We supply tool dealers and web shops that sell to bench jewellers and students.
They ask us for a hand-held ring clamp that holds a ring or small part while it is filed, polished, engraved or set with stones.

1. It holds ring bands and flat parts from 1 to 6 mm thick between the gripped faces.
2. It serves two kinds of work: straight filing, with a flat edge at least 20 mm wide to rest the file on, and curved work, where the tool must come round the ring from both sides.
3. It leaves no marks on polished gold or silver.
4. The work stays gripped when the hand relaxes and while the file shakes it. Changing the work takes under ten seconds, without tools.
5. A hand effort of 50 N gives at least 35 N of grip on any of this work.
6. Heavy-handed users will force it. It must take 300 N of grip without lasting bend.
7. It is held in one fist for hours, so it weighs at most 140 g and measures at most 55 mm across at any place. Put away empty, it fits a tool-roll pocket 190 mm deep.
8. It lives on an indoor bench, among polishing compound and sweaty hands, and shows no rust after a year.
9. We need 20,000 a year, at a factory cost of no more than €4.50 each, assembled and packed.
10. The maker is a woodworking and light presswork shop. It cannot mould, cast or weld, and it assembles by hand.

---

**What the grip has to do**

There are two load cases. In daily use a 50 N push must become 35 N on the work. In abuse the work sees 300 N, and everything that carries this must spring back. The grip must also stay on by itself, so the closing device has to be a spring, or lock by friction or thread.

**One clamp with two noses**

Straight filing wants a square end and curved work wants a round one. Two separate clamps would double the jaws and pivots within a €4.50 limit. I put both shapes on one tool: two jaws 150 mm long that rock on a pivot at mid-length, square at one end and domed at the other. Spreading either end shuts the other.

The pivot sits exactly in the middle. With arms of 50 and 100 mm, the long end would get only half the spreading force, about 25 N from a 50 N push, and miss the target.

**Closing it: a loose wedge**

A spring gives one fixed grip, which the fingers would have to overcome at every change. A thumbscrew halfway along the arm would need about 3.6 turns of M4 to go from 6 mm work to 1 mm (2.5 mm at 0.7 mm pitch), and its knob would stand in the palm. A wedge needs one push, and its only mechanism is its taper.

Each face slopes 5°. Wood on leather has a friction coefficient of about 0.4, an angle of 21.8°, so a 50 N push spreads the pads with 50 / (2 tan 26.8°) = 50 N. On thin work the wedge bears on the pads' inner ends, 60 mm from the pivot, while the work sits at 76 mm. That leaves about 39 N. A 10° slope would spread the pads with only 40 N. Half the slope would nearly double the travel, and the wedge already stands about 44 mm out of the clamp on 6 mm work. At 5° it locks at any friction coefficient above 0.09.

**Jaws light enough for the fist**

Each jaw holds about 57 cm³. Two in solid aluminium would weigh about 300 g, so they are beech, and the whole clamp comes to about 120 g. Each jaw is half of a barrel, 34 mm in diameter at its fullest and 25 mm at the square end.

At 300 N the bending moment at the waist is 300 × 76 = 22,800 N·mm. The half-round neck, 15.2 mm in radius, has a second moment of area of 5,860 mm⁴, so it carries 34 MPa in compression and 25 MPa in tension, and more at the edges of two small holes. Beech takes about 50 MPa in compression along the grain. That doesn't cover the holes, which lie on the tension side: the stress at their edges has still to be worked out, and a jaw loaded to 300 N of grip, before release.

**Lining the ends**

Four leather pads, 2 mm thick and 15.6 mm long, protect the metal and grip the wedge. Their steps slope 3°, so that the pads lie flat on the wedge with work about 4.5 mm thick. The price is paid at the working end: the pads are parallel on 2 mm work but gape by about 3° in all on 6 mm work, which the leather has to take up.

**Tying the jaws to the pivot**

Wedge and work both push a jaw outward. On thin work that is 300 N plus 300 × 76 / 60 = 380 N, so the pivot holds about 680 N. Wooden lugs lapping on the screw would be pulled across the grain: 340 N on a lug 11 by 8 mm with a 4 mm hole is about 6 MPa, and beech splits at about 7. They would also spoil the plain turned shape.

Instead, a U-shaped strap of quarter-hard 304 stainless, 11 by 0.8 mm, lies in a groove round each jaw and reaches the screw with an ear at either side. Each leg carries 340 N, or 39 MPa, and about 62 MPa beside the hole. One ear is set out by 0.95 mm, the strip's thickness plus 0.15 mm of play. Two identical straps then lap on the screw with the jaws in line.

The pivot is a stock M4 × 40 pan head screw with a plain nut, both of A2 stainless. A shouldered pin would run better, but the price aim decides against a turned special. The ears therefore run on thread, and the strip is thicker than the 0.7 mm pitch so that no ear drops into it. A 35 mm screw is too short, as ears and nut take 37 mm. The 40 mm one, left whole, would stand 2.9 mm beyond the nut. There it would rub the palm raw, so its end is cropped level with the nut and rounded, which adds an operation.

**Keeping it from rattling**

A folded saddle of 0.3 mm spring stainless sits between each jaw and the screw. The screw presses it in by 0.2 mm, which pushes the jaw outward into its strap. The saddles slope away toward the domed end, clear of the wedge's nose.

**How 20,000 a year are made**

- **Jaws:** two planed blanks are turned face to face, which gives a matched pair per cycle. The shape must therefore be exactly half a body of revolution. A router then cuts the steps, which are open at the sides so that the cutter runs through, and the holes.
- **Wedge:** routed from a block and left bare to grip the leather.
- **Pads:** clicked from split hide of one thickness, without holes.
- **Straps:** blanked from coil, formed, then pierced, so that the holes of both ears line up. They are tumbled and polished.
- **Saddles:** blanked with their prongs and folded across the rolling direction. The inside bend radius is 1.7 mm, over five thicknesses.
- **Screws:** bought in, then cropped to 37 mm and rounded at the end before assembly.

**Putting it together**

1. Glue the pads into the jaws' steps.
2. Press a saddle's prongs into each jaw, then press a strap into each groove. Each half now handles as one piece.
3. Bring the halves together about 0.4 mm out of line along the screw, so that the ears pass, and let them settle.
4. Drive the screw through the ears and between the saddles.
5. Run the nut down until little side play is left and the jaws still rock, and secure it with thread locker.
6. Push in the wedge.

**Check against the brief**

1. **Work of 1 to 6 mm:** met. Empty, the pads close on each other, and the wedge's main taper still bears at 9 mm.
2. **Two kinds of work:** the file rest is met, with 23 mm of straight edge against the 20 asked. Access round the domed end is to be tested with users.
3. **No marks:** to be tested on polished metal.
4. **Staying gripped, and the quick change:** to be tested. Friction of 0.4 against the 0.09 needed leaves a good margin.
5. **35 N from 50 N:** to be tested. I work out 39 N at worst, but friction above about 0.45 would miss it. The pads would then need a smoother leather, or the wedge a flatter taper.
6. **300 N without lasting bend:** to be tested, and the weakest point of the design. Pull tries to straighten the strap's set-out ear. In annealed strip I estimate its first yield between 400 and 700 N, and the strap carries 680 N. The straps are therefore quarter-hard 304, which yields at about twice the stress and so lifts the low estimate to some 800 N. It springs back more in forming.
7. **Mass and size:** met, with about 120 g of the 140 allowed, 49 mm at the widest where 55 may be, and at most about 166 mm long when empty, with the wedge just gripping, for a 190 mm pocket.
8. **No rust:** to be tested. The straps and saddles are stainless. Sweat and the rubbing ears would strip the zinc from a plated screw and nut, so both are A2 stainless, at a slightly higher price.
9. **Cost:** not costed. Parts, finishing, hand assembly and packing must be priced against the €4.50 before the design is released. The paired turning, identical straps, loose wedge and stock screw serve it.
10. **The maker's limits:** met. Nothing is moulded, cast or welded.

The ears will also wear on the thread, so the pivot's play will grow with use. Stainless ears on a stainless screw can gall, so whether the jaws still rock freely after many changes of work is to be tested.

design.py (build123d, millimetres) builds the pieces and their assembly, and ends with product, the parts list, where each made piece names the folder of its shop programs. Its other words: bodies: what moves as one, the first standing still; joins: how the copies of a body hold; joints: a tree, each at 0 in the pose drawn; holds_by: the pair that keeps a setting, or hand, or load; flexible: thin and springy; stops: copies that meet at the end of a range; followers: pushed along until they touch; order: each copy with the way it comes from, and how far; show: about six seconds of the product at work; stands: false if it is held, hung or bolted down; comes_out: pulls right out; yearly: how many are made in a year; spec: the ratings, loads, sizes and flows of such a product.

FILE: design.py
"""Double-ended wooden ring clamp. The jaws lie along y, flat end at -y; the pivot screw stands along z."""
from math import acos, atan2, cos, degrees, radians, sin, tan

from build123d import *

# Jaw: half of a turned barrel
ARM = 75                  # pivot to either tip
WAIST_R = 16.8
END_R = 12.5              # before the ends are rounded
SIDE_BOW = 350            # radius of the barrel's outline
DOME_ROUND = 8
EDGE_ROUND = 1
EDGE_BREAK = 0.5
GROOVE_R = 15.2
FACE_GAP = 5.3            # pivot to the inner face
STEP_L = 15
STEP_DEPTH = 0.8          # at its shoulder
STEP_SLOPE = 3            # degrees: the pads lie flat on the wedge with a ring 4 to 5 wide in the jaws
PRONG_HOLE, PRONG_HOLE_DEPTH = 2, 3

# Pads
PAD_T = 2
PAD_PROUD = 0.6           # past the jaw's tip
PAD_CORNER = 0.5
PAD_SQUEEZE = 0.5         # of each pad with the wedge driven into the empty clamp; the pivot's play and the wood's spring take a share

# Strap: a U with one ear set out to lap over the other strap, so that the jaws lie in line
STRIP_T = 0.8             # more than the screw's pitch, so that no ear sinks into the thread
STRAP_W = 11
EAR_L = 5                 # past the middle of its hole
EAR_HOLE = 4.1
EAR_PLAY = 0.15           # set with the nut
JOGGLE_R = 4
RIB_H = 0.4
RIB_END = 75              # degrees from the crown toward the inner ear, at full height
RIB_RUN_ON = 2            # along the outer ear's leg
RIB_NOSE_R = 2            # its round ends run out along the ears, so that the strap leaves its die
BITE = 0.1                # of the strap between the groove's shoulders, and of the saddle's prongs in their holes
PINCH = 0.04              # of the strap across the groove's diameter

# Saddle: a V spring between screw and jaw, which keeps the jaw tight in its strap. It slopes away toward the dome, clear of the wedge's nose
SADDLE_T = 0.3
SADDLE_L = 29             # along the screw
SADDLE_PRELOAD = 0.2      # the screw presses its flank in so far
HUMP_R = 2
HUMP_GAP = 0.4            # off the middle plane, so that the jaws can rock
PRONG_L, PRONG_TIP, PRONG_PITCH = 2.5, 1.2, 16

# Wedge
WEDGE_L = 68.5            # without the curve of its butt
WEDGE_W = 24
WEDGE_ANGLE = 5           # of each face
BUTT_T = 20.8
BUTT_R = 20
NOSE_L, NOSE_T = 8, 5     # a lead-in between the pads, flat enough to hold on leather
WEDGE_CHAMFER = 2

# Pivot: M4 x 0.7 pan head screw ISO 7045 and nut ISO 4032, both A2 stainless
SCREW_D, THREAD_CHAMFER = 4, 0.45
SCREW_L, SCREW_ROUND = 37, 0.5      # a stock M4x40, cropped level with the nut and rounded, to spare the palm
HEAD_D, HEAD_H, HEAD_ROUND = 8, 3.1, 1.7
RECESS_L, RECESS_W, RECESS_DEPTH = 4.2, 1, 2
NUT_AF, NUT_H, NUT_CHAMFER, NUT_TURN = 7, 3.2, 0.6, 20

# Ratings, in N. Wood on leather gives about 1 N of grip for each N on the wedge
HAND_GRIP = 150           # wedge pushed in
KNOCKED_GRIP = 300

GROOVE_W = STRAP_W - BITE
STRAP_R = GROOVE_R - PINCH / 2
LAP = STRIP_T + EAR_PLAY
JOGGLE = degrees(acos(STRAP_R / (STRAP_R + LAP)))                            # the outer ear's leg leaves the groove at this angle
STACK = STRAP_R + LAP + STRIP_T                                              # middle to the outside of an outer ear
PIVOT_Z = STACK + HEAD_H
PAD_L = STEP_L + PAD_PROUD
LEG_Y = -STRAP_W / 2                                                         # outside of the saddle's upright leg
PRONG_Y, PRONG_W = LEG_Y + SADDLE_T / 2, PRONG_HOLE + BITE
HUMP = Vector(HUMP_GAP + HUMP_R, LEG_Y + HUMP_R)                             # centre of its bend
FLANK = atan2(-HUMP.Y, HUMP.X) - acos((SCREW_D / 2 - SADDLE_PRELOAD + HUMP_R) / HUMP.length)    # its slope to the jaw's face
FLANK_L = (FACE_GAP - HUMP.X + (HUMP_R - SADDLE_T) * cos(FLANK)) / sin(FLANK)
REACH = ARM + PAD_PROUD
HEEL_GAP = FACE_GAP + STEP_DEPTH - PAD_T                                     # middle plane to a pad's inner end, jaws parallel
TIP_GAP = HEEL_GAP + PAD_L * tan(radians(STEP_SLOPE))                        # and to its tip
ROCK = degrees(atan2(TIP_GAP + PAD_SQUEEZE, REACH))                          # of each jaw, from parallel to shut
SWING = 2 * (ROCK + degrees(atan2(TIP_GAP, REACH)))                          # between the jaws, until the round pads touch
HEEL = Vector(HEEL_GAP, ARM - STEP_L).rotate(Axis.Z, -ROCK)                  # where the wedge bears in the empty clamp
WEDGE_Y = HEEL.Y + (BUTT_T / 2 - HEEL.X - PAD_SQUEEZE) / tan(radians(WEDGE_ANGLE)) - WEDGE_L    # its tip: it can be driven on to the screw, or at the flat end to the saddles
WEDGE_TRAVEL = int(REACH - WEDGE_Y)                                          # until its tip leaves the pads


def barrel_outline():
    """Half section of the turning: x is the radius."""
    shoulder = GROOVE_W / 2
    with BuildSketch() as outline:
        with BuildLine():
            Polyline((END_R, -ARM), (0, -ARM), (0, ARM), (END_R, ARM))
            RadiusArc((END_R, ARM), (WAIST_R, shoulder), SIDE_BOW)
            Polyline((WAIST_R, shoulder), (GROOVE_R, shoulder), (GROOVE_R, -shoulder), (WAIST_R, -shoulder))
            RadiusArc((WAIST_R, -shoulder), (END_R, -ARM), SIDE_BOW)
        make_face()
        fillet(outline.vertices().sort_by_distance((END_R, ARM))[0], DOME_ROUND)
        fillet([v for v in outline.vertices() if round(v.X, 3) in (WAIST_R, END_R)], EDGE_ROUND)
    return outline.sketch


def step_plane(end):
    """Floor of the step at the dome (end = 1) or the flat end (-1): origin at its shoulder, y toward the tip, z out of the wood."""
    slope = radians(STEP_SLOPE)
    return Plane((STEP_DEPTH, end * (ARM - STEP_L), 0), x_dir=(0, 0, end), z_dir=(-cos(slope), end * sin(slope), 0))


def make_jaw():
    with BuildPart() as jaw:
        revolve(barrel_outline().face(), Axis.Y)
        split(bisect_by=Plane.YZ)
        chamfer(jaw.faces().sort_by(Axis.X)[0].edges(), EDGE_BREAK)
        with BuildSketch(step_plane(1), step_plane(-1)):
            Rectangle(2 * WAIST_R, 2 * STEP_L, align=(Align.CENTER, Align.MIN))
        extrude(amount=PAD_T, mode=Mode.SUBTRACT)
        with Locations(Plane.ZY), Locations((0, PRONG_Y)), GridLocations(PRONG_PITCH, 0, 2, 1):
            Hole(PRONG_HOLE / 2, PRONG_HOLE_DEPTH)
    return jaw.part


def pad(outline):
    """Leather cut to the +y tip of the barrel's outline."""
    with BuildPart() as leather:
        with BuildSketch() as shape:
            with Locations((0, PAD_L - ARM)):
                add(outline)
            mirror(about=Plane.YZ)
            split(bisect_by=Plane.XZ, keep=Keep.BOTTOM)
            fillet(shape.vertices().group_by(Axis.Y)[0], PAD_CORNER)
        extrude(amount=PAD_T, dir=(0, 0, 1))
    return leather.part


def make_flat_pad():
    return pad(barrel_outline().mirror(Plane.XZ))


def make_round_pad():
    return pad(barrel_outline())


def strap_form(grow):
    """The ribbed U that the strap's inside (grow = 0) or outside (grow = STRIP_T) lies on. The outer ear is at +y."""
    radius, mouth = STRAP_R + grow, -2 * EAR_L
    joggle = Vector(FACE_GAP + grow * tan(radians(JOGGLE / 2)), radius + LAP)
    with BuildPart() as form:
        with BuildSketch() as outline:
            with BuildLine():
                crown = CenterArc((FACE_GAP, 0), radius, -90, 180 - JOGGLE)
                Polyline(crown @ 1, joggle, (mouth, joggle.Y), (mouth, -radius), crown @ 0)
            make_face()
            fillet(outline.vertices().sort_by_distance(joggle)[0], JOGGLE_R + grow)
        extrude(amount=STRAP_W, both=True)
        with BuildLine():
            rib = CenterArc((FACE_GAP, 0), STRAP_R, -RIB_END, RIB_END + 90 - JOGGLE)
            run_on = PolarLine(rib @ 1, RIB_RUN_ON, direction=rib % 1)
            for end, heading, turn in ((rib @ 0, -(rib % 0), RIB_END - 90), (run_on @ 1, run_on % 1, JOGGLE)):
                nose = JernArc(end, heading, RIB_NOSE_R, turn)
                run_out = PolarLine(nose @ 1, EAR_L, 180)
        with BuildSketch(run_out ^ 1):
            Circle(RIB_H + grow)
        sweep()
    return form.part


def make_strap():
    with BuildPart() as strap:
        add(strap_form(STRIP_T))
        add(strap_form(0), mode=Mode.SUBTRACT)
        with BuildSketch(Plane.XZ):
            with Locations((-EAR_L, 0)):
                SlotOverall(3 * GROOVE_R, STRAP_W, align=(Align.MIN, Align.CENTER))
            Circle(EAR_HOLE / 2, mode=Mode.SUBTRACT)
        extrude(amount=WAIST_R, both=True, mode=Mode.INTERSECT)
    return strap.part


def make_saddle():
    with BuildPart() as saddle:
        with BuildSketch():
            with BuildLine():
                leg = Line((FACE_GAP, PRONG_Y), (HUMP.X, PRONG_Y))
                hump = JernArc(leg @ 1, leg % 1, HUMP_R - SADDLE_T / 2, -90 - degrees(FLANK))
                PolarLine(hump @ 1, FLANK_L, direction=hump % 1)
            trace(line_width=SADDLE_T)
        extrude(amount=SADDLE_L / 2, both=True)
        with BuildSketch(Plane((FACE_GAP, LEG_Y, 0), x_dir=(0, 0, 1), z_dir=(0, 1, 0))) as prongs:
            with GridLocations(PRONG_PITCH, 0, 2, 1):
                Rectangle(PRONG_W, PRONG_L, align=(Align.CENTER, Align.MIN))
            chamfer(prongs.vertices().group_by(Axis.Y)[-1], (PRONG_W - PRONG_TIP) / 2)
        extrude(amount=SADDLE_T)
    return saddle.part


def wedge_side(y):
    """The point of the wedge's +x face at y from its tip."""
    return Vector(BUTT_T / 2 - (WEDGE_L - y) * tan(radians(WEDGE_ANGLE)), y)


def make_wedge():
    with BuildPart() as wedge:
        with BuildSketch():
            with BuildLine():
                Polyline(wedge_side(WEDGE_L), wedge_side(0), (0, 0))
                mirror(about=Plane.YZ)
                RadiusArc((-BUTT_T / 2, WEDGE_L), (BUTT_T / 2, WEDGE_L), BUTT_R)
            make_face()
        extrude(amount=WEDGE_W / 2, both=True)
        chamfer(wedge.edges().sort_by(SortBy.LENGTH)[-4:], WEDGE_CHAMFER)
        with BuildSketch():
            Polygon((NOSE_T / 2, 0), (BUTT_T, 0), wedge_side(NOSE_L), align=None)
            mirror(about=Plane.YZ)
        extrude(amount=WEDGE_W / 2, both=True, mode=Mode.SUBTRACT)
    return wedge.part


def make_screw():
    with BuildPart() as screw:
        Cylinder(HEAD_D / 2, HEAD_H, align=(Align.CENTER, Align.CENTER, Align.MIN))
        fillet(screw.edges().sort_by(Axis.Z)[-1], HEAD_ROUND)
        with BuildSketch(Plane.XY.offset(HEAD_H)):
            Rectangle(RECESS_L, RECESS_W)
            Rectangle(RECESS_W, RECESS_L)
        extrude(amount=-RECESS_DEPTH, mode=Mode.SUBTRACT)
        Cylinder(SCREW_D / 2, SCREW_L, align=(Align.CENTER, Align.CENTER, Align.MAX))
        fillet(screw.edges().sort_by(Axis.Z)[0], SCREW_ROUND)
    return screw.part


def make_nut():
    with BuildPart() as nut:
        Cylinder(NUT_AF / 2 + NUT_CHAMFER, NUT_H, align=(Align.CENTER, Align.CENTER, Align.MIN))
        chamfer(nut.edges().filter_by(GeomType.CIRCLE), NUT_CHAMFER + 0.05)
        with BuildSketch():
            RegularPolygon(NUT_AF / 2, 6, major_radius=False)
            Circle(SCREW_D / 2, mode=Mode.SUBTRACT)
        extrude(amount=NUT_H, mode=Mode.INTERSECT)
        chamfer(nut.edges().filter_by(GeomType.CIRCLE).sort_by(SortBy.RADIUS)[:2], THREAD_CHAMFER)
    return nut.part


if __name__ == "__main__":
    jaw, flat_pad, round_pad, strap, saddle = make_jaw(), make_flat_pad(), make_round_pad(), make_strap(), make_saddle()
    pivot = Pos(0, 0, PIVOT_Z)
    right = pivot * Rot(0, 0, -ROCK)
    left = pivot * Rot(0, 180, 0) * Rot(0, 0, -ROCK)
    barrel = Pos(FACE_GAP, 0, 0)
    assembly = Compound(children=[
        *[side * barrel * jaw for side in (left, right)],  # Jaw
        left * barrel * step_plane(-1).location * flat_pad,  # Flat pad-1
        right * barrel * step_plane(-1).location * flat_pad,  # Red flat pad-1
        *[side * barrel * step_plane(1).location * round_pad for side in (left, right)],  # Round pad
        *[side * Rot(90, 0, 0) * strap for side in (left, right)],  # Strap
        *[side * saddle for side in (left, right)],  # Saddle
        pivot * Pos(0, 0, -STACK) * Rot(180, 0, 0) * make_screw(),  # Screw-1
        pivot * Pos(0, 0, STACK) * Rot(0, 0, NUT_TURN) * make_nut(),  # Nut-1
        pivot * Pos(0, WEDGE_Y, 0) * make_wedge(),  # Wedge-1
    ])


def across(side):
    """Square to the inner face of the left (side = -1) or right jaw (1), toward its back."""
    return Vector(side * cos(radians(ROCK)), -sin(radians(ROCK)), 0)


def half(side, n, flat_pad):
    """One jaw gets its pads, its saddle and its strap, and then handles as one piece."""
    return [{"put": [f"Jaw-{n}"]},
            {"put": [flat_pad, f"Round pad-{n}"], "from": -across(side), "travel": 15},
            {"put": [f"Saddle-{n}"], "from": -across(side), "travel": 15},
            {"put": [f"Strap-{n}"], "from": across(side), "travel": 35}]


product = {
    "name": "Double-ended ring clamp",
    "yearly": 20000,
    "pieces": {
        "Jaw": {"folder": "jaw", "material": "beech", "finish": "beech"},
        "Wedge": {"folder": "wedge", "material": "beech", "finish": "beech"},
        "Flat pad": {"folder": "flat_pad", "material": "leather", "finish": "#3c3c40 leather"},
        "Red flat pad": {"folder": "flat_pad", "material": "leather", "finish": "#bc3c50 leather"},
        "Round pad": {"folder": "round_pad", "material": "leather", "finish": "#3c3c40 leather"},
        "Strap": {"folder": "strap", "material": "stainless steel 304, quarter-hard", "finish": "polished stainless steel"},
        "Saddle": {"folder": "saddle", "material": "stainless spring steel 301", "finish": "stainless steel", "flexible": True},
        "Screw": {"folder": "screw", "material": "stainless steel A2", "finish": "stainless steel"},    # cropped from a bought ISO 7045 M4x40
        "Nut": {"bought": "ISO4032 M4", "finish": "stainless steel"}},
    "bodies": {
        "left jaw": ["Jaw-1", "Flat pad-1", "Round pad-1", "Strap-1", "Saddle-1",
                     "Screw-1", "Nut-1"],    # screw and nut are free to turn in both straps
        "right jaw": ["Jaw-2", "Red flat pad-1", "Round pad-2", "Strap-2", "Saddle-2"],
        "wedge": ["Wedge-1"]},
    "joins": [["Flat pad-1", "Jaw-1", "glue"], ["Round pad-1", "Jaw-1", "glue"],
              ["Red flat pad-1", "Jaw-2", "glue"], ["Round pad-2", "Jaw-2", "glue"],
              *[[f"{piece}-{n}", f"Jaw-{n}", "press"] for piece in ("Saddle", "Strap") for n in (1, 2)],
              ["Nut-1", "Screw-1", "glue"]],    # thread locker
    "joints": [
        # The wedge is steered by hand, and goes into the flat end just as well, to grip with the round pads
        {"name": "wedge", "type": "slide", "on": "left jaw", "moves": "wedge", "at": [0, ARM - STEP_L / 2, PIVOT_Z],
         "axis": [-sin(radians(WEDGE_ANGLE)), cos(radians(WEDGE_ANGLE)), 0], "range": [0, WEDGE_TRAVEL], "comes_out": True,
         "holds_by": ["Round pad-1", "Wedge-1"]},
        {"name": "rock", "type": "hinge", "on": "left jaw", "moves": "right jaw", "at": [0, 0, PIVOT_Z], "axis": [0, 0, 1],
         "range": [0, SWING], "holds_by": ["Round pad-2", "Wedge-1"]}],
    # The wedge shuts the jaws; no spring opens them, the fingers do as it comes out
    "followers": [{"joint": "rock", "between": ["Round pad-2", "Wedge-1"], "toward": 1}],
    "stops": [{"joint": "rock", "at": 0, "between": ["Flat pad-1", "Red flat pad-1"]},
              {"joint": "rock", "at": SWING, "between": ["Round pad-1", "Round pad-2"]}],
    "order": [
        *half(-1, 1, "Flat pad-1"),
        {"group": "right half", "steps": half(1, 2, "Red flat pad-1")},
        # It comes in a little high, which opens both laps, so that the ears pass each other freely
        {"put": ["@right half"], "path": [[0, 0, 0.4], [30, 0, 0]]},
        {"put": ["Screw-1"], "from": [0, 0, -1], "travel": 45},
        {"put": ["Nut-1"], "from": [0, 0, 1], "travel": 10},
        {"put": ["Wedge-1"], "from": [0, 1, 0], "travel": 75}],
    "show": [{"move": {"wedge": 60}, "seconds": 2}, {"move": {"wedge": 20}, "seconds": 1.5},
             {"move": {"wedge": 35}, "seconds": 1}, {"move": {"wedge": 0}, "seconds": 1.5}],
    "stands": False,
    "spec": {"size": [None, 156, None], "grams": 120,
             "work": [{"drive": "wedge", "by": "hand", "out": "rock", "travel": 8, "newtons": HAND_GRIP * ARM}],
             "loads": [{"joint": "wedge", "newtons": KNOCKED_GRIP},
                       {"joint": "rock", "newton_metres": KNOCKED_GRIP * ARM / 1000}]}}
